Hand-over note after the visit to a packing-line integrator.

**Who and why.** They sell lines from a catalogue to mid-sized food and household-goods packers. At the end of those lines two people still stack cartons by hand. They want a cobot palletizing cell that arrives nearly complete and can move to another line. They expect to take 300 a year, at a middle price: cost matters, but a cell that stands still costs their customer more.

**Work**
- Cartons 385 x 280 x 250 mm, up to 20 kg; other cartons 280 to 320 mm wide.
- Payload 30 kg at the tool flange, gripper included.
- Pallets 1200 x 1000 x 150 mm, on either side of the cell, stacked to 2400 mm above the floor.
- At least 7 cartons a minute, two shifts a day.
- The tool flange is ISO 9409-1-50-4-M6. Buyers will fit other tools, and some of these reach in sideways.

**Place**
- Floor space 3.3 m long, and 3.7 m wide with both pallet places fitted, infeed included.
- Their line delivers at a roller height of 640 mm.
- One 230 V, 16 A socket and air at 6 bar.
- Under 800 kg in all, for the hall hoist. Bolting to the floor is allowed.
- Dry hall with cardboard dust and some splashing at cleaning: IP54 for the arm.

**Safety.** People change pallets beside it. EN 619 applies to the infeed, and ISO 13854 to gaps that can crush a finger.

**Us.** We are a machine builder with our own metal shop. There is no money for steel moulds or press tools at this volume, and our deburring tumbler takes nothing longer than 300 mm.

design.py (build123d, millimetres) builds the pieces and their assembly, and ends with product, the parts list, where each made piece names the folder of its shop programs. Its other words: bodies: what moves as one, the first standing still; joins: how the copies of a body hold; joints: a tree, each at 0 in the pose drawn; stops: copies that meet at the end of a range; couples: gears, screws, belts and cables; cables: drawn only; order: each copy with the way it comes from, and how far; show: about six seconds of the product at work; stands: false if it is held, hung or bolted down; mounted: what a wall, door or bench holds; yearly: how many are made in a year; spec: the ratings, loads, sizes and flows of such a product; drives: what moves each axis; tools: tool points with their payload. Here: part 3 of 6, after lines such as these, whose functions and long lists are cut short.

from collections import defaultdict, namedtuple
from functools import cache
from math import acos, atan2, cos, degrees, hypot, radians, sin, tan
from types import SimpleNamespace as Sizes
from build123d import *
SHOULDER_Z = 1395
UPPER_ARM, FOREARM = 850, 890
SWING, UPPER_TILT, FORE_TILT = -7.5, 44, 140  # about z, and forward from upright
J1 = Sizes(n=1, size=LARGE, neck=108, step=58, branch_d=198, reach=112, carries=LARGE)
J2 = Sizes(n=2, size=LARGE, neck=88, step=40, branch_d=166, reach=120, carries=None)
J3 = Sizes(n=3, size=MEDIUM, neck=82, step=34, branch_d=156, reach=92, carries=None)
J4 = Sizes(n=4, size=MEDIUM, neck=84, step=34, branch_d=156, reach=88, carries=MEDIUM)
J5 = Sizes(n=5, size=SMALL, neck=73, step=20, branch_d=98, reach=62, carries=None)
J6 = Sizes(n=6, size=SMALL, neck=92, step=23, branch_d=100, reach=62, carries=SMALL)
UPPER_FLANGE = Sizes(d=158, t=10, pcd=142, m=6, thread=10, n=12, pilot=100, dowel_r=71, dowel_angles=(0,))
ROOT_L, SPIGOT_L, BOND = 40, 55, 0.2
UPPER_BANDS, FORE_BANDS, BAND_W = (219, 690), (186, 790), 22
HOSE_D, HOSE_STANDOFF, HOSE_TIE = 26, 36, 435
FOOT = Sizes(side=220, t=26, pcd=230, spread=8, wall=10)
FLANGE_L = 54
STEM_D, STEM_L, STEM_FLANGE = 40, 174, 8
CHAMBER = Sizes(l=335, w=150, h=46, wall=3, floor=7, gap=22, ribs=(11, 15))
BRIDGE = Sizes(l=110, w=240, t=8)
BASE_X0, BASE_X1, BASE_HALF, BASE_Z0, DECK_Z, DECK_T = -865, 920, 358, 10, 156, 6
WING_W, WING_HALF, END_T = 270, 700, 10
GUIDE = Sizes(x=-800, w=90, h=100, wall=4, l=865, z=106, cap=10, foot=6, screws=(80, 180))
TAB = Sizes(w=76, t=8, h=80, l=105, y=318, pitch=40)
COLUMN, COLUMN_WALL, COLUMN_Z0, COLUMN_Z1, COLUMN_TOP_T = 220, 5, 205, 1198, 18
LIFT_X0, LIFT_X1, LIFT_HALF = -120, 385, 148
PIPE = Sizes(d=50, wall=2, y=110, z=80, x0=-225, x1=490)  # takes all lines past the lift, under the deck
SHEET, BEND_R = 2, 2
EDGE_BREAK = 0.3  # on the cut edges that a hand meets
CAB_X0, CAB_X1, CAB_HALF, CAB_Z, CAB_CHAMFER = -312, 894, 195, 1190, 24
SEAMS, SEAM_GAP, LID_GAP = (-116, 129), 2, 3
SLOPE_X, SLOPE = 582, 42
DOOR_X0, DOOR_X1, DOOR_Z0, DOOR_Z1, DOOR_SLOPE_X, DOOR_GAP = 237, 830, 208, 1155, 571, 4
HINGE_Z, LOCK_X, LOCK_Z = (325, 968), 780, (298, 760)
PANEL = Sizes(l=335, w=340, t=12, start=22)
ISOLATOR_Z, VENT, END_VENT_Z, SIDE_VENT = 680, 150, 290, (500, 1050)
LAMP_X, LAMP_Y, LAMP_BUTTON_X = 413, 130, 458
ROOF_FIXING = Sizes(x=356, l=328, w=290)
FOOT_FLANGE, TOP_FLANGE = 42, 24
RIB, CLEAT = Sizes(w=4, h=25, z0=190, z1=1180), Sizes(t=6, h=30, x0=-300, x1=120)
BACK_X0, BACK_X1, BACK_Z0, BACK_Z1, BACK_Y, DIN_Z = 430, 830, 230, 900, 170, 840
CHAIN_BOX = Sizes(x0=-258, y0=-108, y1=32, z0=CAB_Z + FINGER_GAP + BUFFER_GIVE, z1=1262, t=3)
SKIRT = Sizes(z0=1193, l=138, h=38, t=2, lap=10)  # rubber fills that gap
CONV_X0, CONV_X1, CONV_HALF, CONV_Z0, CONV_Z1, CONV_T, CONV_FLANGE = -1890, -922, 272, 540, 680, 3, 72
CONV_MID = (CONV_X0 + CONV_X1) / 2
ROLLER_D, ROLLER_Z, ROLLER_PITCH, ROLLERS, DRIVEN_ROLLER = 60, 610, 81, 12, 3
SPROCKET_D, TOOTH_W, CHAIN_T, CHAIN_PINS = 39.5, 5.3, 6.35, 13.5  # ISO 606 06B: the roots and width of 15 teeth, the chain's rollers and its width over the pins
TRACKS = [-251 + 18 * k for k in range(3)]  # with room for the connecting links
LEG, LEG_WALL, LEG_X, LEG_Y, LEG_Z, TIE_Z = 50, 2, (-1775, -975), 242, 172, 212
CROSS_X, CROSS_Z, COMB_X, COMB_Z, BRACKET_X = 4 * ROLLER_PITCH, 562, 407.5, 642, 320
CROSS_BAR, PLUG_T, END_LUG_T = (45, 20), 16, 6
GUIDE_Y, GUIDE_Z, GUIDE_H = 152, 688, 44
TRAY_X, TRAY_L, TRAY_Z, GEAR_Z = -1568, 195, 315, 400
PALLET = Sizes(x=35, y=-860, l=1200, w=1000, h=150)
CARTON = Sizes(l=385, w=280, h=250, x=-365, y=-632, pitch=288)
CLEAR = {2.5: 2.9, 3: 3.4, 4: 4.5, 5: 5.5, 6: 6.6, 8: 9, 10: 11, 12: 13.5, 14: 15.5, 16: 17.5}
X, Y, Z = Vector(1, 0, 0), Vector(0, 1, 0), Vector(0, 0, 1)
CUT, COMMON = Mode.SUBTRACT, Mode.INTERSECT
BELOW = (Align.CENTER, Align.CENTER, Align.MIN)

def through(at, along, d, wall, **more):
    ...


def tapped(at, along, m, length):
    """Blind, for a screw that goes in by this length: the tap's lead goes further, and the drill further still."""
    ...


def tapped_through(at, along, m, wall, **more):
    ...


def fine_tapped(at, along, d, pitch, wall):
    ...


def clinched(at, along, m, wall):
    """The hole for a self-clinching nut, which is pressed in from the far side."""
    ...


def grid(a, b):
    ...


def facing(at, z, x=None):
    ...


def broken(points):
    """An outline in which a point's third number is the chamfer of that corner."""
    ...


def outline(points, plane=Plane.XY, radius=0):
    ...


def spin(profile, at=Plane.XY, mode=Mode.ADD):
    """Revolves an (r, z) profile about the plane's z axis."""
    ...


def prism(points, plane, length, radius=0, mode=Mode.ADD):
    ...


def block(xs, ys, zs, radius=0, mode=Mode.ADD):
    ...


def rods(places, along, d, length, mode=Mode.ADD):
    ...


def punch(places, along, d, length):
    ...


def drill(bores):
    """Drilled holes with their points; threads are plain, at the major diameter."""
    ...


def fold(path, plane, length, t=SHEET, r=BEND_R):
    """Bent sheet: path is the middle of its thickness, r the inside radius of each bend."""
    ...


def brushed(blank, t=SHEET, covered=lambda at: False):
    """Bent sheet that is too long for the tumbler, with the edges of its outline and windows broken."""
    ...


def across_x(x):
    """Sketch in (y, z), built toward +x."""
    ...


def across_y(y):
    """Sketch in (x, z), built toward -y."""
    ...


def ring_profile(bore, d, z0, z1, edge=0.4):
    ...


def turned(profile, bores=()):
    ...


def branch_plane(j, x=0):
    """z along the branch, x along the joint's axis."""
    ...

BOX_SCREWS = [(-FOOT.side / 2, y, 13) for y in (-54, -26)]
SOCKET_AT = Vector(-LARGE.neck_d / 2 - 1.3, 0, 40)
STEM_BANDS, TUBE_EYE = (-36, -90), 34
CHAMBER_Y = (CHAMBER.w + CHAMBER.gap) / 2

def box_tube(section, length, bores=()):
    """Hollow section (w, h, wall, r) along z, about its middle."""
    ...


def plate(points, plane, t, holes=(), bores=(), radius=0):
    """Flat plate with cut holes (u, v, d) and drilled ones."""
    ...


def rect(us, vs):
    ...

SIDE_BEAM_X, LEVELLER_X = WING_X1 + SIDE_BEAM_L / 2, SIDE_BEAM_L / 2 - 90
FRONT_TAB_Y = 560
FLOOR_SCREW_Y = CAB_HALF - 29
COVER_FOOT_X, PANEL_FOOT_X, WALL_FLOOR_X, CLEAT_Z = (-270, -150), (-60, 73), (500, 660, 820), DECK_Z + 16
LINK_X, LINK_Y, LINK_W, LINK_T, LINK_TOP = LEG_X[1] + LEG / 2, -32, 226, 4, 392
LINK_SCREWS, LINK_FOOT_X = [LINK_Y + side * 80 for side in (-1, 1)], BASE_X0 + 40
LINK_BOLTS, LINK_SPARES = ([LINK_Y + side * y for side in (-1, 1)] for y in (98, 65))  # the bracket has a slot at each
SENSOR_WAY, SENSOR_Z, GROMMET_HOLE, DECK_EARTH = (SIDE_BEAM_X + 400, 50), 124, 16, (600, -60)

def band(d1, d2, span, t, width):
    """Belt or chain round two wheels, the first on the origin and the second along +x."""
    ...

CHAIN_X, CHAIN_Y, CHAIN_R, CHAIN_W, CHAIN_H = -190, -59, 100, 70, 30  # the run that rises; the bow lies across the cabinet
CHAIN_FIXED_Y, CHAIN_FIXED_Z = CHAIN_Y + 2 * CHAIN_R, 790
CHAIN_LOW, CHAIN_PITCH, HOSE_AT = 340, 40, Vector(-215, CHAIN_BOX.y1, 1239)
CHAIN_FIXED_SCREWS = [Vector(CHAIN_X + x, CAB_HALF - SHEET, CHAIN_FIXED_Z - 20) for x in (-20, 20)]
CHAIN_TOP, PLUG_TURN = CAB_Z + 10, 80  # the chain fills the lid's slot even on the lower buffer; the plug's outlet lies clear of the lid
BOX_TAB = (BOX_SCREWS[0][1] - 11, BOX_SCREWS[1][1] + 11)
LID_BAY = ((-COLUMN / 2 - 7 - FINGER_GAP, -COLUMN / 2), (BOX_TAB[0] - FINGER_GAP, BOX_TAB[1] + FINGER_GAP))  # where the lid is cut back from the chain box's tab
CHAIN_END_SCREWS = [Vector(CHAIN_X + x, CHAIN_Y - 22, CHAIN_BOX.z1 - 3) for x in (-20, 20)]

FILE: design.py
def make_chain_box():
    """Shut on all four sides. It is set down over the arm's plug; a tab goes down to its screws, which a driver reaches under the far end."""
    b, t, x1 = CHAIN_BOX, CHAIN_BOX.t, -FOOT.side / 2
    with BuildPart() as part:
        fold([(b.y0 + t / 2, b.z0), (b.y0 + t / 2, b.z1 - t / 2), (b.y1 - t / 2, b.z1 - t / 2), (b.y1 - t / 2, b.z0)], across_x(b.x0 + 10), x1 - b.x0 - 20, t, t)
        for ys in ((b.y0, b.y0 + t), (b.y1 - t, b.y1)):
            block((b.x0, b.x0 + 10), ys, (b.z0, b.z1 - 2 * t - 1))
        for x, way, z in ((b.x0, 1, b.z0), (x1, -1, COLUMN_Z1 + 2)):
            fold([(x + way * 20, b.z1 - t / 2), (x + way * t / 2, b.z1 - t / 2), (x + way * t / 2, z)], across_y(b.y1 - 2 * t), b.y1 - b.y0 - 4 * t, t, t)
        for ys in ((b.y0, BOX_TAB[0]), (BOX_TAB[1], b.y1)):
            block((x1 - t, x1), ys, (COLUMN_Z1, b.z0), mode=CUT)
        punch([(x1, y, COLUMN_Z1 + z) for _, y, z in BOX_SCREWS], -X, CLEAR[6], t)
        with BuildSketch(across_x(x1 - t)):
            SlotCenterPoint((0, COLUMN_Z1), (0, COLUMN_Z1 + SOCKET_AT.Z), 28)
        extrude(amount=t, mode=CUT)
        punch([HOSE_AT], -Y, HOSE_D + 4, t)
        punch(CHAIN_END_SCREWS, Z, CLEAR[5], t)
    return part.part


def make_skirt():
    with BuildPart() as part:
        with BuildSketch():
            add(outline(rect((CHAIN_BOX.x0, CHAIN_BOX.x0 + SKIRT.l), (SKIRT.z0, SKIRT.z0 + SKIRT.h))))
            with Locations((HOSE_AT.X, HOSE_AT.Z)):
                Circle(HOSE_D / 2 + 4.5, mode=CUT)
        extrude(amount=SKIRT.t)
    return part.part


def make_lid_lip():
    """Covers the lid's bay, and gives way to a finger."""
    (x0, x1), (y0, y1) = LID_BAY
    return plate(rect((x0 - SKIRT.lap, x1 - LID_GAP), (y0 - SKIRT.lap, y1 + SKIRT.lap)), Plane.XY, SKIRT.t, radius=2)


def chain_run(y, z0, z1):
    """A straight run of closed links, which take no finger."""
    for h, w, mode in ((CHAIN_H, CHAIN_W, Mode.ADD), (CHAIN_H - 6, CHAIN_W - 10, CUT)):
        block((CHAIN_X - w / 2, CHAIN_X + w / 2), (y - h / 2, y + h / 2), (z0, z1), mode=mode)
    for start in (y + CHAIN_H / 2, y - CHAIN_H / 2 + 1):
        with BuildSketch(across_y(start)) as seams:
            with Locations((CHAIN_X, (z0 + z1) / 2 - 10)):
                with GridLocations(1, CHAIN_PITCH, 1, int((z1 - z0) / CHAIN_PITCH) - 2):
                    Rectangle(CHAIN_W, 2)
        extrude(seams.sketch, 1, mode=CUT)


def make_chain_bow():
    """The drag chain's fixed end and its bow, as they hang with the column down."""
    r = CHAIN_R
    with BuildPart() as part:
        for h, w, mode in ((CHAIN_H, CHAIN_W, Mode.ADD), (CHAIN_H - 6, CHAIN_W - 10, CUT)):
            with BuildSketch(across_x(CHAIN_X - w / 2)) as bow:
                with Locations((CHAIN_Y + r, CHAIN_LOW)):
                    Circle(r + h / 2)
                    Circle(r - h / 2, mode=CUT)
                    Rectangle(4 * r, 2 * r, align=(Align.CENTER, Align.MIN), mode=CUT)
            extrude(bow.sketch, w, dir=X, mode=mode)
        chain_run(CHAIN_FIXED_Y, CHAIN_LOW, CHAIN_FIXED_Z)
        block((CHAIN_X - CHAIN_W / 2, CHAIN_X + CHAIN_W / 2), (CHAIN_FIXED_Y + 12, CAB_HALF - SHEET), (CHAIN_FIXED_Z - 30, CHAIN_FIXED_Z - 10))
        punch(CHAIN_FIXED_SCREWS, -Y, 5, 11)
    return part.part


def make_chain_end():
    """The run that rises with the column, and its bracket."""
    xs, y, top = (CHAIN_X - CHAIN_W / 2, CHAIN_X + CHAIN_W / 2), CHAIN_Y, CHAIN_BOX.z1 - 3
    with BuildPart() as part:
        chain_run(y, CHAIN_LOW, CHAIN_TOP)
        block(xs, (y - 15, y - 12), (CHAIN_TOP - 5, top))
        block(xs, (y - 30, y - 12), (top - 10, top))
        punch(CHAIN_END_SCREWS, -Z, 5, 10)
    return part.part


# ================================================================ cabinet
WALL_TOP, WALL_X0, WALL_X1 = CAB_Z - SHEET, SEAMS[1] + SEAM_GAP / 2, CAB_X1 - CAB_CHAMFER
SLOPE_PLANE = Plane((SLOPE_X, 0, CAB_Z), x_dir=(cos(radians(SLOPE)), 0, -sin(radians(SLOPE))), z_dir=(sin(radians(SLOPE)), 0, cos(radians(SLOPE))))
PANEL_PLANE = SLOPE_PLANE.shift_origin(SLOPE_PLANE.from_local_coords((PANEL.start + PANEL.l / 2, 0)))
PANEL_SCREWS = grid(PANEL.l - 24, PANEL.w - 24)
HINGE_X, HINGE_Y = DOOR_X0 - DOOR_GAP / 2, -CAB_HALF - 6
HINGE_SCREWS = [(17, -14), (17, 14)]
VENT_SCREWS = grid(VENT - 12, VENT - 12)
MAINS_AT, CONVEYOR_GLAND, AIR_GLAND, REGULATOR_AT = (760, 215), (PIPE.y, 260), (60, 440), (60, 560)
LID_SCREWS = [(x, side * (CAB_HALF - 15)) for side in (-1, 1) for x in (-270, -150, -80, 93)]
BOSSES = [((BACK_X0 + BACK_X1) / 2 + x, (BACK_Z0 + BACK_Z1) / 2 + z) for x, z in grid(BACK_X1 - BACK_X0 - 30, BACK_Z1 - BACK_Z0 - 30)]
SPARE_FIXING = Vector(840, -CAB_HALF, CLEAT_Z)
EARTH_BOSS, DOOR_BOSS = (680, 960), (440, 930)
DOOR_DEPTH, DOOR_SEAL = 17, Sizes(w=12, t=4.5, squeezed=3)
FRAME_Y, FRAME_OUT, FRAME_IN = DOOR_DEPTH + DOOR_SEAL.squeezed + SHEET - CAB_HALF, DOOR_GAP + 5, 18  # the frame's back, and its edges from the door's
BULKHEAD_X, HATCH, BULKHEAD_WAYS = LIFT_X1 + 3, Sizes(w=210, h=290, z=340, lap=18), [(y, 520) for y in (-30, 0, 40)]
HATCH_SCREWS = [(y, HATCH.z + z) for y, z in grid(HATCH.w - HATCH.lap, HATCH.h - HATCH.lap)]


def under_roof(x):
    return CAB_Z - (x - SLOPE_X) * tan(radians(SLOPE)) - SHEET / cos(radians(SLOPE))


def door_outline(more):
    lean = tan(radians(SLOPE / 2)) * more
    corner = DOOR_Z1 - (DOOR_X1 - DOOR_SLOPE_X) * tan(radians(SLOPE)) + more * tan(radians(45 - SLOPE / 2))
    return [(DOOR_X0 - more, DOOR_Z0 - more), (DOOR_X1 + more, DOOR_Z0 - more), (DOOR_X1 + more, corner), (DOOR_SLOPE_X + lean, DOOR_Z1 + more), (DOOR_X0 - more, DOOR_Z1 + more)]


def side_flange(side, x0, x1, z, up, width):
    """A flange folded inward from a side wall at height z, on which the wall stands (up = 1) or ends (up = -1)."""
    y, middle = side * (CAB_HALF - SHEET / 2), z + up * SHEET / 2
    fold([(y, z + up * 20), (y, middle), (side * (CAB_HALF - width), middle)], across_x(x0), x1 - x0)


def foot_holes(side, xs):
    punch([(x, side * CAB_HALF, CLEAT_Z) for x in xs], Y * -side, 7, SHEET)

def make_rib():
    """Stiffens a wall beside its free edge."""
    with BuildPart() as part:
        block((-RIB.w / 2, RIB.w / 2), (-RIB.h / 2, RIB.h / 2), (RIB.z0, RIB.z1))
    return part.part


def side_wall(side):
    knee = SLOPE_X - SHEET * tan(radians(SLOPE / 2))
    prism([(WALL_X0, DECK_Z + 10), (WALL_X1, DECK_Z + 10), (WALL_X1, under_roof(WALL_X1)), (knee, WALL_TOP, 2), (WALL_X0, WALL_TOP)], across_y(side * (CAB_HALF - SHEET / 2) + SHEET / 2), SHEET)
    side_flange(side, WALL_X0, WALL_X1, DECK_Z, 1, FOOT_FLANGE)
    punch([(x, side * FLOOR_SCREW_Y, DECK_Z) for x in WALL_FLOOR_X], Z, 8, SHEET)


def hinge_bores(way):
    return [clinched((HINGE_X + way * x, -CAB_HALF, middle + z), Y, 4, SHEET) for middle in HINGE_Z for x, z in HINGE_SCREWS]


def door_wall_bores():
    return hinge_bores(-1) + [clinched(SPARE_FIXING, Y, 4, SHEET)]


def door_wall_blank():
    with BuildPart() as part:
        side_wall(-1)
        prism(door_outline(DOOR_GAP), across_y(-CAB_HALF + SHEET), SHEET, 3, CUT)
        drill(door_wall_bores())
    return part.part


def make_door_wall():
    return brushed(door_wall_blank())


def far_wall_bores():
    return [clinched((SIDE_VENT[0] + x, CAB_HALF, SIDE_VENT[1] + z), -Y, 4, SHEET) for x, z in VENT_SCREWS]


def far_wall_blank():
    x, z = SIDE_VENT
    with BuildPart() as part:
        side_wall(1)
        prism(rect((x - 62.5, x + 62.5), (z - 62.5, z + 62.5)), across_y(CAB_HALF), SHEET, 2, CUT)
        punch([(MAINS_AT[0], CAB_HALF, MAINS_AT[1])], -Y, 20.5, SHEET)
        drill(far_wall_bores())
    return part.part


def make_far_wall():
    return brushed(far_wall_blank())


def end_wall_bores():
    return [clinched((CAB_X1, y, END_VENT_Z + z), -X, 4, SHEET) for y, z in VENT_SCREWS]


CORNER = Vector(WALL_X1, CAB_HALF - SHEET) + Vector(1, 1).normalized() * (SHEET / 2)
END_HALF, CORNER_HOLE = CORNER.Y - (CAB_X1 - SHEET / 2 - CORNER.X), Sizes(d=12, at=(14, 219))


def corner_plane(side):
    return Plane((CORNER.X, side * CORNER.Y, 0), x_dir=(1, -side, 0), z_dir=(-side, -1, 0)).offset(-SHEET / 2)


def end_wall_blank():
    x, top = CAB_X1 - SHEET / 2, under_roof(CAB_X1)
    with BuildPart() as part:
        fold([(CORNER.X, -CORNER.Y), (x, -END_HALF), (x, END_HALF), (CORNER.X, CORNER.Y)], Plane.XY.offset(DECK_Z), top - DECK_Z)
        for side in (-1, 1):
            prism([(0, top - 1), (29, top - 1), (29, top), (0, under_roof(WALL_X1 + 1.6))], corner_plane(side), SHEET)
        punch([corner_plane(-1).from_local_coords(CORNER_HOLE.at)], corner_plane(-1).z_dir, CORNER_HOLE.d, SHEET)
        prism(rect((-62.5, 62.5), (END_VENT_Z - 62.5, END_VENT_Z + 62.5)), across_x(CAB_X1 - SHEET), SHEET, 2, CUT)
        punch([(CAB_X1, 0, ISOLATOR_Z)], -X, 22.5, SHEET)
        drill(end_wall_bores())
    return part.part


def make_end_wall():
    return brushed(end_wall_blank())


def roof_bores():
    return [clinched((ROOF_FIXING.x + x, y, CAB_Z), -Z, 4, SHEET) for x, y in grid(ROOF_FIXING.l, ROOF_FIXING.w)]


def roof_blank():
    run = (CAB_X1 - SLOPE_X) / cos(radians(SLOPE)) + SHEET
    end, knee = SLOPE_PLANE.from_local_coords((run, 0, -SHEET / 2)), SLOPE_X - SHEET / 2 * tan(radians(SLOPE / 2))
    with BuildPart() as part:
        fold([(WALL_X0, CAB_Z - SHEET / 2), (knee, CAB_Z - SHEET / 2), (end.X, end.Z)], across_y(CAB_HALF), 2 * CAB_HALF)
        for side in (-1, 1):
            prism([(run - CAB_CHAMFER / cos(radians(SLOPE)), side * CAB_HALF), (run, side * CAB_HALF), (run, side * (CAB_HALF - CAB_CHAMFER))], SLOPE_PLANE.offset(-SHEET), SHEET, mode=CUT)
        prism(rect((-PANEL.l / 2 + 22, PANEL.l / 2 - 12), (-PANEL.w / 2 + 22, PANEL.w / 2 - 22)), PANEL_PLANE.offset(-SHEET), SHEET, 3, CUT)
        punch([PANEL_PLANE.from_local_coords(p) for p in PANEL_SCREWS], -PANEL_PLANE.z_dir, CLEAR[4], SHEET)
        for x, d in ((LAMP_X, 22.5), (LAMP_BUTTON_X, 12.2)):
            punch([(x, side * LAMP_Y, CAB_Z) for side in (-1, 1)], -Z, d, SHEET)
        drill(roof_bores())
    return part.part


def make_roof():
    return brushed(roof_blank())


def door_bores():
    return hinge_bores(1)


def door_tray(more, y, depth):
    """The door's outline with a return on every side, which goes from the face at y by depth; the corners are relieved, and welded shut."""
    inset, across = SHEET + BEND_R, Y * (depth / abs(depth))
    flat, seams = ([Vector(x, y, z) for x, z in door_outline(more - less)] for less in (inset, SHEET + 0.1))
    prism(door_outline(more - inset), across_y(y + SHEET * (depth > 0)), SHEET)
    for a, b, seam_a, seam_b in zip(flat, flat[1:] + flat[:1], seams, seams[1:] + seams[:1]):
        inward = (b - a).normalized().cross(Y)
        along = inward.cross(across)
        section = Plane(min(a, b, key=along.dot) - inward * inset, x_dir=inward, z_dir=along)
        fold([(20, SHEET / 2), (SHEET / 2, SHEET / 2), (SHEET / 2, abs(depth))], section.offset(SHEET), (b - a).length - 2 * SHEET)
        start, end = sorted(section.to_local_coords(p).Z for p in (seam_a, seam_b))
        prism(rect((0, SHEET), (inset + 1, abs(depth))), section.offset(start), end - start)


def make_door():
    with BuildPart() as part:
        door_tray(0, -CAB_HALF, DOOR_DEPTH)
        punch([(LOCK_X, -CAB_HALF, z) for z in LOCK_Z], Y, 22.5, SHEET)
        drill(door_bores())
    return part.part


def make_door_frame():
    """Welded behind the door's opening: it carries the seal, takes the cams, and is open only to the electrics."""
    with BuildPart() as part:
        door_tray(FRAME_OUT, FRAME_Y, SHEET - CAB_HALF - FRAME_Y)
        prism([(max(x, BULKHEAD_X + 6), z) for x, z in door_outline(-FRAME_IN)], across_y(FRAME_Y), SHEET, 4, CUT)
    return part.part


def make_door_seal():
    """The cams draw the door's returns a third of its thickness into it."""
    with BuildPart() as part:
        for side, mode in ((1, Mode.ADD), (-1, CUT)):
            prism(door_outline((side * DOOR_SEAL.w - SHEET) / 2), across_y(FRAME_Y - SHEET), DOOR_SEAL.t, mode=mode)
    return part.part


def bulkhead_bores():
    return [clinched((y, z, SHEET), -Z, 4, SHEET) for y, z in HATCH_SCREWS]


def make_bulkhead():
    """Shuts the electrics off from the lift's well."""
    wall, flange, floor = CAB_HALF - SHEET, CAB_HALF - FOOT_FLANGE, DECK_Z + SHEET
    low, high = DOOR_Z0 - FRAME_OUT, DOOR_Z1 + FRAME_OUT
    corners = [(-flange, DECK_Z), (flange, DECK_Z), (flange, floor), (wall, floor, BEND_R), (wall, WALL_TOP), (-wall, WALL_TOP),
               (-wall, high), (FRAME_Y, high), (FRAME_Y, low), (-wall, low), (-wall, floor, BEND_R), (-flange, floor)]
    with BuildPart() as part:
        add(plate(corners, Plane.XY, SHEET, [(y, z, GROMMET_HOLE) for y, z in BULKHEAD_WAYS], bulkhead_bores()))
        with BuildSketch():
            with Locations((0, HATCH.z)):
                RectangleRounded(HATCH.w - 2 * HATCH.lap, HATCH.h - 2 * HATCH.lap, 10)
        extrude(amount=SHEET, mode=CUT)
    return part.part


def make_hatch():
    """The lift's servo comes out here."""
    return plate(rect((-HATCH.w / 2, HATCH.w / 2), (HATCH.z - HATCH.h / 2, HATCH.z + HATCH.h / 2)), Plane.XY, SHEET, [(y, z, CLEAR[4]) for y, z in HATCH_SCREWS], radius=5)


@cache
def make_hinge_leaf(way):
    """About the pin; the frame's leaf (-1) has the pin and the outer knuckles."""
    with BuildPart() as part:
        block((way * 6.3, way * 25), (1, 6), (-25, 25))
        for z0, z1 in ((-25, -10), (10, 25)) if way < 0 else ((-9.9, 9.9),):
            rods([(0, 0, z0)], Z, 11.6, z1 - z0)
            block((0, way * 8), (1, 5), (z0, z1))
        rods([(0, 0, -25)], Z, 6 if way < 0 else 6.1, 50, Mode.ADD if way < 0 else CUT)
        punch([(way * x, 0, z) for x, z in HINGE_SCREWS], Y, CLEAR[4], 6)
    return part.part


def panel_device(head, barrel, length, bore=0):
    """Sits in a round hole: the head's profile stands on z = 0, the threaded barrel goes down."""
    return turned([(bore / 2, -length), (barrel / 2, -length), (barrel / 2, 0), *head, (bore / 2, head[-1][1])])


@cache
def make_panel_nut(d):
    with BuildPart() as part:
        with BuildSketch():
            RegularPolygon(d / 2 + 2.5, 6, major_radius=False)
            Circle(d / 2, mode=CUT)
        extrude(amount=-5)
    return part.part


LOCK_L = FRAME_Y + CAB_HALF


def make_lock_housing():
    return turned([(6.05, 0.1 - LOCK_L), (11, 0.1 - LOCK_L), (11, 0), (14, 0), (14, 3), (11, 6), (8.05, 6), (8.05, 0), (6.05, 0)])


def make_lock_insert():
    with BuildPart() as part:
        spin([(0, -LOCK_L), (6, -LOCK_L), (6, 0.05), (8, 0.05), (8, 1.5), (2.5, 1.5), (2.5, 6, 0.5), (0, 6)])
        block((-4.5, 4.5), (-1, 1), (1.5, 5.5))  # for a double-bit key
        block((-4, 4), (-4, 4), (-LOCK_L - 2.8, -LOCK_L))
        punch([(0, 0, -LOCK_L - 3)], Z, 5, 12)
    return part.part


def make_lock_cam():
    with BuildPart() as part:
        with BuildSketch(Plane.XY.offset(-LOCK_L)):
            with Locations((18, 0)):
                SlotCenterToCenter(36, 18)
        extrude(amount=-3)
        top = part.faces().sort_by(Axis.Z)[-1]
        chamfer(top.edges(), 4, 2.4, reference=top)  # a ramp that draws the door onto its seal
        block((-4.05, 4.05), (-4.05, 4.05), (-LOCK_L - 3, -LOCK_L), mode=CUT)
    return part.part


LAMP, LAMP_BUTTON_L = Sizes(d=50, base=19, dome=28), 30


def make_lamp():
    return panel_device([(LAMP.d / 2, 0), (LAMP.d / 2, LAMP.base)], 22, 45)


def make_lamp_dome():
    r = LAMP.d / 2 - 1
    with BuildPart() as part:
        for less, mode in ((0, Mode.ADD), (2, CUT)):
            with BuildPart(mode=mode) as dome:
                Cylinder(r - less, LAMP.dome - less, align=BELOW)
                fillet(dome.edges().sort_by(Axis.Z)[-1], r - 3 - less)
    return part.part


def make_lamp_button():
    return panel_device([(9, 0), (9, 1), (7.5, 2), (6, 2), (6, 3)], 12, LAMP_BUTTON_L)


BUTTON_L = PANEL.t + 46


def make_push_button():
    return panel_device([(13, 0), (13, 5), (10, 7)], 22, BUTTON_L)


def make_stop_button():
    return panel_device([(14, 0), (14, 6), (10, 8), (10, 14), (19, 15), (19, 21), (12, 25)], 22, BUTTON_L)


def make_gland():
    return panel_device([(13, 0), (13, 6), (11.5, 6), (11.5, 20), (8, 25)], 20, 10, 13)


AIR_LINE, AIR_TUBE, AIR_BRANCH = 12, 8, Sizes(pitch=16, stem=14, z0=-8, z1=-48)


def make_air_branch():
    """A Y whose threaded stem goes out through the cover."""
    b = AIR_BRANCH
    with BuildPart() as part:
        for d, z0, z1, mode in ((b.pitch, b.z0, b.z1, Mode.ADD), (AIR_TUBE, b.z0 - 3, b.z0 - 12, CUT)):
            with BuildSketch(Plane.XY.offset(z0)):
                SlotCenterToCenter(b.pitch, d)
            extrude(amount=z1 - z0, mode=mode)
        spin([(AIR_LINE / 2, b.z0), (13, b.z0), (13, 0), (10, 0), (10, b.stem, 0.8), (AIR_LINE / 2, b.stem)])
        punch([(0, 0, b.z0)], -Z, AIR_TUBE - 1, 3)
        punch([(way * b.pitch / 2, 0, b.z1) for way in (-1, 1)], Z, AIR_TUBE, 20)
    return part.part


def make_isolator_knob():
    with BuildPart() as part:
        block((-33, 33), (-33, 33), (0, 7), 5)
        spin([(0, -16), (11, -16), (11, 7), (24, 7), (22, 22), (0, 22)])
        block((-7, 7), (-24, 24), (22, 48), 3)
    return part.part


def make_isolator():
    with BuildPart() as part:
        block((-25, 25), (-28, 28), (-60, 0), 3)
        punch([(0, 0, 0)], -Z, 22, 16)
    return part.part


SCREEN = Sizes(x=-26, l=232, w=305, room=1.2)
BUTTONS, STOP_AT = [(PANEL.l / 2 - 36, y) for y in (-45, 15, 75)], (PANEL.l / 2 - 36, -115)


def make_touch_panel():
    with BuildPart() as part:
        block((-PANEL.l / 2, PANEL.l / 2), (-PANEL.w / 2, PANEL.w / 2), (0, PANEL.t), 12)
        block((-PANEL.l / 2 + 24, PANEL.l / 2 - 14), (-PANEL.w / 2 + 24, PANEL.w / 2 - 24), (-40, 0), 4)
        block((SCREEN.x - SCREEN.l / 2, SCREEN.x + SCREEN.l / 2), (-SCREEN.w / 2, SCREEN.w / 2), (PANEL.t - 2, PANEL.t), mode=CUT)
        punch([(x, y, 0) for x, y in PANEL_SCREWS], Z, 4, 9)
        punch([(x, y, PANEL.t) for x, y in [*BUTTONS, STOP_AT]], -Z, 22, BUTTON_L)
    return part.part


def make_screen():
    return plate(rect(*[(SCREEN.room - a / 2, a / 2 - SCREEN.room) for a in (SCREEN.l, SCREEN.w)]), Plane.XY, 2)


@cache
def make_vent(depth):
    """Louvred filter; with a fan behind it where it is deep."""
    with BuildPart() as part:
        block((-VENT / 2, VENT / 2), (-VENT / 2, VENT / 2), (0, 7), 5)
        block((-62, 62), (-62, 62), (-depth, 0), 3)
        with BuildSketch(Plane.XY.offset(7)):
            with GridLocations(1, 10.5, 1, 11):
                Rectangle(116, 5)
        extrude(amount=-10, mode=CUT)
        punch([(0, 0, -3)], -Z, 116, depth)
        punch([(x, y, 0) for x, y in VENT_SCREWS], Z, CLEAR[4], 7)
    return part.part


def cover_bores(xs):
    return [clinched((x, y, WALL_TOP), -Z, 4, SHEET) for x, y in LID_SCREWS if xs[0] < x < xs[1] and (y < 0 or xs[0] == CAB_X0)]


PANEL_X = (SEAMS[0] + SEAM_GAP / 2, SEAMS[1] - SEAM_GAP / 2)
COVER_X = (CAB_X0, SEAMS[0] - SEAM_GAP / 2)
COVER_FLANGE_X = CAB_X0 + 12


def column_panel_bores():
    return cover_bores(PANEL_X)


def column_panel_blank():
    with BuildPart() as part:
        block(PANEL_X, (-CAB_HALF, SHEET - CAB_HALF), (DECK_Z, WALL_TOP - 10))
        side_flange(-1, *PANEL_X, WALL_TOP, -1, TOP_FLANGE)
        foot_holes(-1, PANEL_FOOT_X)
        drill(column_panel_bores())
    return part.part


def make_column_panel():
    return brushed(column_panel_blank())


def front_cover_bores():
    return cover_bores(COVER_X) + [clinched((CAB_X0, REGULATOR_AT[0] + y, REGULATOR_AT[1] + 50), X, 4, SHEET) for y in (-34, 34)]


def front_cover_blank():
    x, y, inset = CAB_X0 + SHEET / 2, CAB_HALF - SHEET / 2, SHEET + BEND_R
    with BuildPart() as part:
        fold([(COVER_X[1], -y), (x, -y), (x, y), (COVER_X[1], y)], Plane.XY.offset(DECK_Z), WALL_TOP - DECK_Z - inset)
        for side in (-1, 1):
            side_flange(side, COVER_FLANGE_X, COVER_X[1], WALL_TOP, -1, TOP_FLANGE)
            foot_holes(side, COVER_FOOT_X)
        punch([(CAB_X0, *p) for p in (CONVEYOR_GLAND, AIR_GLAND)], X, 20.5, SHEET)
        punch(CHAIN_FIXED_SCREWS, Y, CLEAR[5], SHEET)
        drill(front_cover_bores())
    return part.part


def make_front_cover():
    return brushed(front_cover_blank(), covered=lambda at: abs(at.X - COVER_FLANGE_X) < 0.01)


def make_column_lid():
    gap, chain = COLUMN / 2 + LID_GAP, (CHAIN_W / 2 + 2, CHAIN_H / 2 + 2)
    with BuildPart() as part:
        block((CAB_X0, PANEL_X[1]), (-CAB_HALF, CAB_HALF), (0, SHEET), 3)
        block((-gap, gap), (-gap, gap), (0, SHEET), 12, CUT)
        block(*LID_BAY, (0, SHEET), 2, CUT)
        block(*[(middle - half, middle + half) for middle, half in zip((CHAIN_X, CHAIN_Y), chain)], (0, SHEET), 2, CUT)
        punch([(x, y, 0) for x, y in LID_SCREWS], Z, 5, SHEET)
    return part.part


def make_regulator():
    """Filter regulator with lockable inlet valve and gauge; z points out of the wall."""
    with BuildPart() as part:
        block((-42, 42), (30, 58), (0, 3))
        block((-26, 26), (-22, 36), (0, 56), 4)
        rods([(0, -22, 30)], -Y, 42, 75)
        rods([(0, 36, 30)], Y, 34, 44)
        rods([(0, 5, 56)], Z, 40, 14)
        rods([(-44, 5, 30)], X, 20, 88)
        punch([(x, 50, 0) for x in (-34, 34)], Z, CLEAR[4], 3)
    return part.part


# ---------------------------------------------------------------- on the backplate: (x, z, wide, high, deep)
UNITS = {"Controller": (550, 660, 190, 190, 150), "Arm supply": (742, 625, 160, 260, 70), "Lift drive": (490, 400, 70, 170, 160),
         "Braking clamp": (600, 400, 90, 150, 110), "Inverter": (690, 385, 68, 130, 110)}
DIN_UNITS = {"Breaker": ((470,), 36, 70), "Contactor": ((520, 570), 45, 85), "Safety relay": ((615,), 23, 110), "Control supply": ((665,), 50, 115), "Terminals": ((725,), 55, 45),
             "Fuse block": ((772,), 33, 60), "Control breaker": ((800,), 18, 70)}
DIN_SCREWS = (440, 700, 820)


def unit_screws(name):
    _, _, w, h, _ = UNITS[name]
    return grid(w - 30, h + 20) if w > 150 else [(0, -h / 2 - 10), (0, h / 2 + 10)]


def make_unit(name):
    _, _, w, h, deep = UNITS[name]
    with BuildPart() as part:
        block((-w / 2, w / 2), (-h / 2 - 18, h / 2 + 18), (0, 2))
        block((-w / 2, w / 2), (-h / 2, h / 2), (0, deep), 3)
        with BuildSketch(Plane.XY.offset(deep)):
            with GridLocations(10, 1, int(w / 10) - 2, 1):
                Rectangle(4, h / 3)
        extrude(amount=-3, mode=CUT)
        punch([(x, y, 0) for x, y in unit_screws(name)], Z, CLEAR[4], 2)
    return part.part


def make_din_rail():
    with BuildPart() as part:
        fold([(-17.5, 7), (-13, 7), (-13, 0.5), (13, 0.5), (13, 7), (17.5, 7)], across_x(BACK_X0), BACK_X1 - BACK_X0, 1, 0.8)
        punch([(x, 0, 0) for x in DIN_SCREWS], Z, CLEAR[4], 1)
    return part.part


def make_din_unit(name):
    _, w, deep = DIN_UNITS[name]
    with BuildPart() as part:
        block((-w / 2, w / 2), (-42, 42), (4.5, deep - 20))
        block((-w / 2, w / 2), (-22, 22), (deep - 20, deep))
        prism([(-16.9, 4.5), (16.9, 4.5), (16.9, 6.5), (17.5, 6.5), (17.5, 7.5), (-17.5, 7.5), (-17.5, 6.5), (-16.9, 6.5)], across_x(-w / 2), w, mode=CUT)
    return part.part


BACK_SCREWS = [(UNITS[name][0] + x, UNITS[name][1] + z) for name in UNITS for x, z in unit_screws(name)]


def backplate_bores():
    return [clinched((x, z, SHEET), -Z, 4, SHEET) for x, z in BACK_SCREWS + [(x, DIN_Z) for x in DIN_SCREWS]]


def make_backplate():
    return plate(rect((BACK_X0, BACK_X1), (BACK_Z0, BACK_Z1)), Plane.XY, SHEET, [(x, z, 8) for x, z in BOSSES], backplate_bores(), 5)


BOSS_D, BOSS_L = 16, CAB_HALF - SHEET - BACK_Y - SHEET


def make_earth_lug():
    with BuildPart() as part:
        with BuildSketch():
            with Locations((0, -8)):
                SlotCenterToCenter(16, 11, rotation=90)
            Circle(3.2, mode=CUT)
        extrude(amount=1)
        rods([(0, -10, 3)], -Y, 6, 12)
    return part.part


def make_lock_washer():
    return turned(ring_profile(6.4, 11, 0, 0.8, 0.1))


def boss_bores():
    return [tapped((0, 0, BOSS_L), -Z, 6, 10)]


def make_weld_boss():
    with BuildPart() as part:
        rods([(0, 0, 0)], Z, BOSS_D, BOSS_L)
        drill(boss_bores())
    return part.part


# ================================================================ conveyor; x from its middle
CONV_L, CONV_INSIDE = CONV_X1 - CONV_X0, CONV_HALF - CONV_T
ROLLER_X = [(k - (ROLLERS - 1) / 2) * ROLLER_PITCH for k in range(ROLLERS)]
CROSS_SCREWS = [way * CROSS_X + x for way in (-1, 1) for x in (-12, 12)]
COMB_SCREWS, BRACKET_SCREWS = ([way * middle + x for way in (-1, 1) for x in (-11, 11)] for middle in (COMB_X, BRACKET_X))
END_SCREWS = [(side * (CONV_HALF - 20), z) for side in (-1, 1) for z in (CONV_Z0 + 25, CONV_Z1 - 28)]
END_TOP = 705
PHOTOCELL_AT, PHOTOCELL_L = Vector(CONV_MID + CROSS_X, 0, ROLLER_Z), 75  # looks up between two rollers, flush with the filler
FILLER = Sizes(web=16, foot=10, l=388, screws=(-150, 150))
BAR_EARTH_Y = 60
LEG_SECTION = (LEG, LEG, LEG_WALL, 4)
LEG_L, LONG_TIE_L, CROSS_TIE_L = CONV_Z0 - LEG_Z, LEG_X[1] - LEG_X[0] - LEG, 2 * LEG_Y - LEG
STRIP_T, GUIDE_T, BRACKET_T = 8, 16, 4
STRIP_SCREWS, GUIDE_SCREWS = (-380, 0, 380), (GUIDE_Z + 13, GUIDE_Z + GUIDE_H - 11)


LIP_Y, LIP_Z, NECK_D = CONV_FLANGE - CONV_HALF, CROSS_Z + CROSS_BAR[1] / 2, 32
LIP_GAPS = ((-CROSS_X, 48, 17), (CROSS_X, 48, 17), (TRAY_X - CONV_MID - 25, 80, 28))  # for the cross bars and the drive chain: (x, width, depth)
COVER_L, COVER_T = CONV_L - 2 * END_LUG_T - 2, CONV_T
BRACKET_FEET = [Vector(x, -243, CONV_Z1) for x in BRACKET_SCREWS]


def conveyor_side_blank():
    """A trough for the chains, open on top, so that each roller lifts out by itself."""
    y, z, lip = CONV_T / 2 - CONV_HALF, CONV_Z0 + CONV_T / 2, LIP_Y - CONV_T / 2
    with BuildPart() as part:
        fold([(lip, LIP_Z), (lip, z), (y, z), (y, CONV_Z1)], across_x(-CONV_L / 2), CONV_L, CONV_T, CONV_T)
        for x, width, gap in LIP_GAPS:
            block((x - width / 2, x + width / 2), (LIP_Y - gap, LIP_Y), (CONV_Z0, LIP_Z), mode=CUT)
        punch([(x, -CONV_HALF, ROLLER_Z) for x in ROLLER_X] + [(x, -CONV_HALF, CROSS_Z) for x in CROSS_SCREWS], Y, CLEAR[8], CONV_T)
        punch([(x, -CONV_HALF, COMB_Z) for x in COMB_SCREWS], Y, CLEAR[6], CONV_T)
    return part.part


def make_conveyor_side():
    return brushed(conveyor_side_blank(), CONV_T)


def chain_cover_bores():
    return [clinched((x, -CONV_INSIDE, COMB_Z), Y, 6, COVER_T) for x in COMB_SCREWS] + [clinched(p, -Z, 6, COVER_T) for p in BRACKET_FEET]


def chain_cover_blank():
    """Closes the trough; its comb goes down between the rollers' necks."""
    y, z, comb = COVER_T / 2 - CONV_INSIDE, CONV_Z1 - COVER_T / 2, LIP_Y - COVER_T / 2
    with BuildPart() as part:
        fold([(y, COMB_Z - 12), (y, z), (comb, z), (comb, LIP_Z + 2)], across_x(-COVER_L / 2), COVER_L, COVER_T, COVER_T)
        with BuildSketch(across_y(LIP_Y)):
            with Locations(*[(x, ROLLER_Z - 25) for x in ROLLER_X]):
                SlotCenterToCenter(50, NECK_D + 4, rotation=90)
        extrude(amount=COVER_T, mode=CUT)
        drill(chain_cover_bores())
    return part.part


def make_chain_cover():
    return brushed(chain_cover_blank(), COVER_T)


def cross_bar_bores():
    ends = [tapped((x, 0, way * CONV_INSIDE), Z * -way, 8, 14) for way in (-1, 1) for x in (-12, 12)]
    filler = [tapped((0, CROSS_BAR[1] / 2, z), -Y, 5, 12) for z in FILLER.screws]
    return ends + filler + [fine_tapped((0, CROSS_BAR[1] / 2, 0), -Y, 12, 1, CROSS_BAR[1]), tapped((0, -CROSS_BAR[1] / 2, -BAR_EARTH_Y), Y, 6, 9)]


def make_cross_bar():
    with BuildPart() as part:
        Box(*CROSS_BAR, 2 * CONV_INSIDE)
        drill(cross_bar_bores())
    return part.part


def gap_filler_section():
    half = [(CROSS_BAR[0] / 2, 0), (CROSS_BAR[0] / 2, FILLER.foot, 0.5), (FILLER.web / 2, FILLER.foot), (FILLER.web / 2, ROLLER_Z - LIP_Z, 0.5)]
    return broken(half + [(-p[0], *p[1:]) for p in half[::-1]])


def gap_filler_bores():
    h = ROLLER_Z - LIP_Z
    return [through((0, h, z), -Y, CLEAR[5], h, sink=11.6) for z in FILLER.screws] + [through((0, h, 0), -Y, 12.5, h)]


def make_gap_filler():
    """Stands on a cross bar, and leaves under 5 mm to the rollers on both sides, from above and from below (EN 619)."""
    with BuildPart() as part:
        prism(gap_filler_section(), Plane.XY.offset(-FILLER.l / 2), FILLER.l)
        drill(gap_filler_bores())
    return part.part


def make_leg():
    return box_tube(LEG_SECTION, LEG_L)


def make_long_tie():
    return box_tube(LEG_SECTION, LONG_TIE_L)


SLEEVE_D, SLEEVE_WALL = 12, 1.5


def make_tie_sleeve():
    with BuildPart() as part:
        rods([(0, 0, 0)], Z, SLEEVE_D, LEG)
        punch([(0, 0, 0)], Z, SLEEVE_D - 2 * SLEEVE_WALL, LEG)
    return part.part


def cross_tie_bores():
    return [through((LEG / 2, 0, y), -X, SLEEVE_D, LEG) for y in LINK_BOLTS]


def make_cross_tie():
    return box_tube(LEG_SECTION, CROSS_TIE_L, cross_tie_bores())


def leg_plug_bores():
    return [tapped_through((0, 0, 0), Z, 16, PLUG_T)]


def make_leg_plug():
    return plate(rect(*[(-LEG / 2, LEG / 2)] * 2), Plane.XY, PLUG_T, bores=leg_plug_bores(), radius=4)


def make_conveyor_foot():
    return turned([(0, 0), (42, 0), (42, 6), (14, 26), (12, 38), (8, 38), (8, LEG_Z + 50), (0, LEG_Z + 50)])


def end_lug_bores():
    return [tapped_through((y, z, END_LUG_T), -Z, 6, END_LUG_T) for y, z in END_SCREWS if y < 0]


def make_end_lug():
    """Closes an end of a side's trough."""
    (y0, y1), z = (-CONV_INSIDE, LIP_Y - CONV_T - 1), CONV_Z0 + CONV_T
    return plate([(y0, z, 4), (y1, z, 4), (y1, CONV_Z1), (y0, CONV_Z1)], Plane.XY, END_LUG_T, bores=end_lug_bores())


def make_end_plate():
    return plate(rect((-CONV_HALF, CONV_HALF), (CONV_Z0, END_TOP)), Plane.XY, CONV_T, [(y, z, CLEAR[6]) for y, z in END_SCREWS], radius=3)


NIP_BAR = Sizes(w=15, z=ROLLER_Z + 23)


def make_nip_bar():
    """Closes the gap that the last roller runs into to 3 mm, under the cartons' way."""
    return plate(rect((-NIP_BAR.w, 0), (LIP_Y + 1, -LIP_Y - 1)), Plane.XY, CONV_T)


def roller_bearings(play):
    return [(7 + play, y + dy) if dy else (11 + play, y) for y in (-180, 180) for dy in (-4, 0, 4)]


def sprocket_profile(y):
    return [(d / 2, y + side * TOOTH_W / 2) for d, side in ((NECK_D, -1), (SPROCKET_D, -1), (SPROCKET_D, 1), (NECK_D, 1))]


@cache
def make_roller():
    """Along z, which lies across the conveyor."""
    r, neck, end, body = ROLLER_D / 2, NECK_D / 2, CONV_INSIDE - 11, -LIP_Y - 6
    return turned([(7.05, -end), (neck, -end), *[p for y in TRACKS for p in sprocket_profile(y)], (neck, -body), (r, -body, 2), (r, body, 2), (neck, body), (neck, end), (7.05, end),
                   *roller_bearings(0.05)[::-1]])


@cache
def make_roller_axle():
    end = CONV_INSIDE
    return turned([(0, 16 - end), (4, 16 - end), (4, -end), (7, -end), *roller_bearings(0), (7, end), (4, end), (4, end - 16), (0, end - 16)])


def make_chain_loop():
    return band(SPROCKET_D, SPROCKET_D, ROLLER_PITCH, CHAIN_T, CHAIN_PINS)


DRIVE_WAY = Vector(CONV_MID + ROLLER_X[DRIVEN_ROLLER] - TRAY_X, 0, ROLLER_Z - GEAR_Z)


def make_drive_chain():
    return band(SPROCKET_D, SPROCKET_D, DRIVE_WAY.length, CHAIN_T, CHAIN_PINS)


TRAY_HALF = CONV_HALF - 6
GEAR_Y = LIP_Y + CONV_T + 2  # the gearbox's face
STAYS, GEAR_FEET = [(x, 372) for x in (-58, 58)], [(x, GEAR_Y + 47) for x in (-58, 58)]


def drive_tray_bores():
    return [clinched((x, y, TRAY_Z + CONV_T), -Z, 6, CONV_T) for x, y in GEAR_FEET]


def drive_tray_blank():
    y, z = TRAY_HALF - CONV_T / 2, TRAY_Z + CONV_T / 2
    with BuildPart() as part:
        fold([(-y, CONV_Z0), (-y, z), (y, z), (y, CONV_Z0)], across_x(-TRAY_L / 2), TRAY_L, CONV_T, CONV_T)
        punch([(x, -TRAY_HALF, z) for x, z in STAYS], Y, CLEAR[8], CONV_T)
        drill(drive_tray_bores())
    return part.part


def make_drive_tray():
    return brushed(drive_tray_blank(), CONV_T)


CHEEK_Y = LIP_Y + CONV_T
CHEEK_SCREWS = [Vector(-TRAY_L / 2 + 16, CHEEK_Y, (TRAY_Z + CONV_T + CONV_Z0) / 2 + z) for z in (-95, 95)]


def chain_wall_bores():
    return [clinched((way * p.X, p.Y, p.Z), -Y, 4, CONV_T) for way in (-1, 1) for p in CHEEK_SCREWS]


def make_chain_wall():
    """Behind the drive chain; the gearmotor's sprocket and stays pass through it."""
    holes = [(0, GEAR_Z, SPROCKET_D + 14.5), *[(x, z, 22) for x, z in STAYS]]
    return plate(rect((-TRAY_L / 2, TRAY_L / 2), (TRAY_Z + CONV_T, LIP_Z)), across_y(CHEEK_Y), CONV_T, holes, chain_wall_bores())


def make_cheek():
    """Closes one side of the drive chain's box."""
    x, y, z0 = -TRAY_L / 2 - SHEET / 2 - BEND_R, CHEEK_Y + SHEET / 2, TRAY_Z + CONV_T + 4
    with BuildPart() as part:
        fold([(x, CONV_T + 1 - TRAY_HALF), (x, y), (-TRAY_L / 2 + 24, y)], Plane.XY.offset(z0), CONV_Z0 - 4 - z0)
        punch(CHEEK_SCREWS, Y, CLEAR[4], SHEET)
    return part.part


def make_gearmotor():
    floor, wall, y = TRAY_Z + CONV_T, CONV_T - TRAY_HALF, GEAR_Y
    with BuildPart() as part:
        block((-45, 45), (y, y + 87), (floor, GEAR_Z + 45), 6)
        block((-70, 70), (y + 12, y + 82), (floor, floor + 8))
        block((-70, 70), (y, y + 8), (floor + 30, floor + 80))
        rods([(x, y + 8, z) for x, z in STAYS], -Y, 18, y + 8 - wall)
        rods([(0, y + 87, GEAR_Z)], Y, 90, 170)
        block((-25, 25), (y + 132, y + 192), (GEAR_Z + 40, GEAR_Z + 70), 4)
        spin([(0, 32), (12.05, 32), (12.05, 11.95), (8.05, 11.95), (8.05, 0), (0, 0)], Plane((0, y, GEAR_Z), z_dir=Y), CUT)
        punch([(x, wall, z) for x, z in STAYS], Y, 8, 16)
        punch([(*p, floor) for p in GEAR_FEET], Z, CLEAR[6], 8)
    return part.part


def make_gearmotor_shaft():
    y = TRACKS[2]
    return turned([(0, y - TOOTH_W / 2), *sprocket_profile(y)[1:], (NECK_D / 2, GEAR_Y - 3), (8, GEAR_Y - 3), (8, GEAR_Y + 12), (12, GEAR_Y + 12), (12, GEAR_Y + 31.95), (0, GEAR_Y + 31.95)])


GUARD = Sizes(x0=-1155, x1=-965, y0=-195, y1=-25, z0=432, z1=CROSS_Z - 10)
BOX_AT, BOX = Vector(-1070, -110, GUARD.z0 + SHEET), Sizes(l=100, w=110, h=80, gland=20)
BOX_GLANDS = [Vector(-BOX.l / 2, y, BOX.h / 2 + z) for y, z in grid(50, 34)]


def guard_bores():
    return [clinched(BOX_AT + X * x, -Z, 4, SHEET) for x in (-60, 60)]

def make_guard():
    g, t = GUARD, SHEET / 2
    with BuildPart() as part:
        fold([(g.y0 + t, g.z1), (g.y0 + t, g.z0 + t), (g.y1 - t, g.z0 + t), (g.y1 - t, g.z1)], across_x(g.x0), g.x1 - g.x0 - 6)
        fold([(g.x1 - 20, g.z0 + t), (g.x1 - t, g.z0 + t), (g.x1 - t, g.z1 - 12)], across_y(g.y1 - 4), g.y1 - g.y0 - 8)
        for plane, middle, lean in ((across_y(g.y0 + SHEET), (g.x0 + g.x1) / 2, 55), (across_x(g.x1 - SHEET), (g.y0 + g.y1) / 2, 125)):
            with BuildSketch(plane):
                with Locations((middle, g.z0 + 62)):
                    with GridLocations(34, 46, 4, 2):
                        SlotOverall(36, 6, rotation=lean)
            extrude(amount=SHEET, mode=CUT)
        punch([(g.x1, g.y1 - 40, g.z0 + 14)], -X, 6, SHEET)
        drill(guard_bores())
    return part.part


def make_terminal_box():
    """Where the conveyor is disconnected from the cabinet."""
    with BuildPart() as part:
        block((-BOX.l / 2 - 18, BOX.l / 2 + 18), (-12, 12), (0, 2))
        block((-BOX.l / 2, BOX.l / 2), (-BOX.w / 2, BOX.w / 2), (0, BOX.h), 3)
        rods(BOX_GLANDS, -X, 22, BOX.gland)
        punch([(x, 0, 0) for x in (-60, 60)], Z, CLEAR[4], 2)
    return part.part


def make_link_bracket():
    t = LINK_T
    with BuildPart() as part:
        fold([(LINK_X + t / 2, LINK_TOP), (LINK_X + t / 2, DECK_Z + t / 2), (BASE_X0 + 65, DECK_Z + t / 2)], across_y(LINK_Y + LINK_W / 2), LINK_W, t, 5)
        with BuildSketch(across_x(LINK_X)):
            with Locations(*[(y, (TIE_Z + LINK_TOP) / 2 - 20) for y in LINK_BOLTS + LINK_SPARES]):
                SlotCenterToCenter(LINK_TOP - TIE_Z - 10, CLEAR[8], rotation=90)
        extrude(amount=t, mode=CUT)
        punch([(LINK_FOOT_X, y, DECK_Z) for y in LINK_SCREWS], Z, CLEAR[6], t)
    return part.part


GUIDE_BACK = GUIDE_Y + STRIP_T + GUIDE_T


def make_guide_bracket():
    """Its slots set the lane to the carton's width, from 280 to 340."""
    t, z = BRACKET_T, CONV_Z1 + BRACKET_T / 2
    with BuildPart() as part:
        fold([(-262, z), (-GUIDE_BACK - t / 2, z), (-GUIDE_BACK - t / 2, GUIDE_Z + GUIDE_H)], across_x(-20), 40, t, 4)
        punch([(0, -GUIDE_BACK, z) for z in GUIDE_SCREWS], -Y, CLEAR[6], t)
        with BuildSketch(Plane.XY.offset(CONV_Z1)):
            with Locations(*[(x, BRACKET_FEET[0].Y + 3) for x in (-11, 11)]):
                SlotCenterToCenter(30, CLEAR[6], rotation=90)
        extrude(amount=t, mode=CUT)
    return part.part


def guide_rail_section():
    h = GUIDE_H / 2
    return broken([(0, -h, 1), (0, h, 1), (-GUIDE_T, h, 1), (-GUIDE_T, 3), (3 - GUIDE_T, 2), (3 - GUIDE_T, -2), (-GUIDE_T, -3), (-GUIDE_T, -h, 1)])


def guide_rail_bores():
    return ([tapped_through((way * BRACKET_X, -GUIDE_T, z - GUIDE_Z - GUIDE_H / 2), Y, 6, GUIDE_T) for way in (-1, 1) for z in GUIDE_SCREWS]
            + [tapped_through((x, 0, 0), -Y, 5, GUIDE_T - 3) for x in STRIP_SCREWS])


def make_guide_rail():
    with BuildPart() as part:
        prism(guide_rail_section(), across_x(-CONV_L / 2), CONV_L)
        chamfer(part.faces().filter_by(Axis.X).edges(), EDGE_BREAK)
        drill(guide_rail_bores())
    return part.part


STRIP_H = 55


def wear_strip_bores():
    return [through((x, STRIP_T, 0), -Y, CLEAR[5], STRIP_T, sink=11.4) for x in STRIP_SCREWS]


def make_wear_strip():
    with BuildPart() as part:
        block((-CONV_L / 2, CONV_L / 2), (0, STRIP_T), (-STRIP_H / 2, STRIP_H / 2))
        drill(wear_strip_bores())
    return part.part


# ================================================================ what the cell works on
def make_pallet():
    """Grid deck on nine blocks and a frame of runners."""
    p, deck, runner = PALLET, 32, 28
    cells = [(44, range(86, 480, 55)), (20, (15, 44, 516, 546))]
    rows = [(46, range(88, 460, 60)), (20, (15, 44))]
    with BuildPart() as part:
        with BuildSketch(Plane.XY.offset(runner)):
            for l, xs in ((200, (0,)), (193, (-502.5, 502.5))):
                for w, ys in ((170, (0,)), (148, (-425, 425))):
                    with Locations(*[(x, y) for x in xs for y in ys]):
                        RectangleRounded(l, w, 24.5)
        extrude(amount=p.h - deck - runner)
        with BuildSketch():
            RectangleRounded(p.l, p.w, 25)
            with GridLocations(506, 436, 2, 2):
                RectangleRounded(290, 250, 20, mode=CUT)
        extrude(amount=runner)
        rim = outline(rect((-p.l / 2, p.l / 2), (-p.w / 2, p.w / 2)), Plane.XY.offset(p.h), 25).face().outer_wire()
        openings = [Wire.make_rect(l, w, Plane((i * x, k * y, p.h))) for i, k in grid(2, 2) for l, xs in cells for x in xs for w, ys in rows for y in ys]
        extrude(Face(rim, openings), deck, dir=-Z, clean=False)
    return part.part


@cache
def make_carton():
    c = CARTON
    with BuildPart() as part:
        block((-c.l / 2, c.l / 2), (-c.w / 2, c.w / 2), (0, c.h), 3)
        block((4 - c.l / 2, c.l / 2 - 4), (4 - c.w / 2, c.w / 2 - 4), (4, c.h - 4), mode=CUT)
        block((-c.l, c.l), (-1, 1), (c.h - 5, c.h + 1), mode=CUT)
    return part.part


# ================================================================ where everything stands
ARM = Rot(0, 0, SWING)
UP, FORE = [Vector(-sin(radians(a)), 0, cos(radians(a))) for a in (UPPER_TILT, FORE_TILT)]
SHOULDER = Vector(0, -J1.reach - J2.neck, SHOULDER_Z)
ELBOW = SHOULDER + UP * UPPER_ARM
FORE_ROOT = ELBOW + Y * (J3.neck + J4.reach)
WRIST = FORE_ROOT + FORE * FOREARM

# at: the housing's frame; out: that of the driven link; the bodies of housing and driven link
J1.at, J1.bodies = ARM * facing(Z * (SHOULDER_Z - J1.neck), Z, -Y), ("shoulder", "column")
J2.at, J2.bodies = ARM * facing(SHOULDER + Y * J2.neck, -Y, UP), ("upper arm", "shoulder")
J3.at, J3.bodies = ARM * facing(ELBOW + Y * J3.neck, -Y, -UP), ("upper arm", "elbow")
J4.at, J4.bodies = ARM * facing(FORE_ROOT + FORE * J4.neck, -FORE, -Y), ("elbow", "forearm")
J5.at, J5.bodies = ARM * facing(WRIST - Y * J5.neck, Y, -FORE), ("forearm", "wrist")
J6.at, J6.bodies = ARM * facing(WRIST - Y * (J5.neck + J6.reach) - Z * J6.neck, Z, Y), ("wrist", "tool")


def branch_face(j):
    return j.at * branch_plane(j, j.reach).location


J1.out, J2.out, J3.out, J4.out, J5.out, J6.out = Pos(J1.at.position), branch_face(J1), branch_face(J4), J4.at, branch_face(J6), Pos(J6.at.position)
UPPER_TUBE_AT = branch_face(J2) * Pos(0, 0, UPPER_FLANGE.t)
ROOT_AT = J4.at * Rot(180, 0, 0)
FORE_TUBE_AT = ROOT_AT * Pos(0, 0, ROOT_L)
STEM_AT = J6.out * Pos(0, 0, -FLANGE_L)
BRIDGE_AT = STEM_AT * Pos(0, 0, -STEM_L)
CHAMBERS_AT = [BRIDGE_AT * Pos(0, side * CHAMBER_Y, -BRIDGE.t) for side in (-1, 1)]
CHAMBER_ENDS = [c * facing((way * CHAMBER.l / 2, 0, -CHAMBER.h / 2), X * way, Y) for c in CHAMBERS_AT for way in (-1, 1)]
UPPER_HOLDERS = [ARM * facing(SHOULDER + UP * s, UP, Y.cross(UP)) for s in UPPER_BANDS]
FORE_HOLDERS = [ARM * facing(FORE_ROOT + FORE * s, FORE, Y.cross(FORE).rotate(Axis((0, 0, 0), FORE), 50)) for s in FORE_BANDS]
STEM_EYES = [STEM_AT * Pos(0, 0, z) * Rot(0, 0, 128) for z in STEM_BANDS]

HERE = Location()
ALONG_X, ALONG_Y = facing((0, 0, 0), X, Y), facing((0, 0, 0), -Y, X)  # a section's height stays upright
CONVEYOR = Pos(CONV_MID, 0, 0)
BOTH_SIDES = (HERE, Rot(0, 0, 180))
TABS = [Pos(BASE_X1, side * TAB.y, 0) for side in (-1, 1)] + [Pos(BASE_X0, side * FRONT_TAB_Y, 0) * Rot(0, 0, 180) for side in (-1, 1)]
HOLDERS = [facing((SIDE_BEAM_X, side * BASE_HALF, SENSOR_Z), Y * side, X) for side in (1, -1)]
STUBS = [facing((GUIDE.x, side * WING_HALF, GUIDE.z), Y * side, X) for side in (-1, 1)]
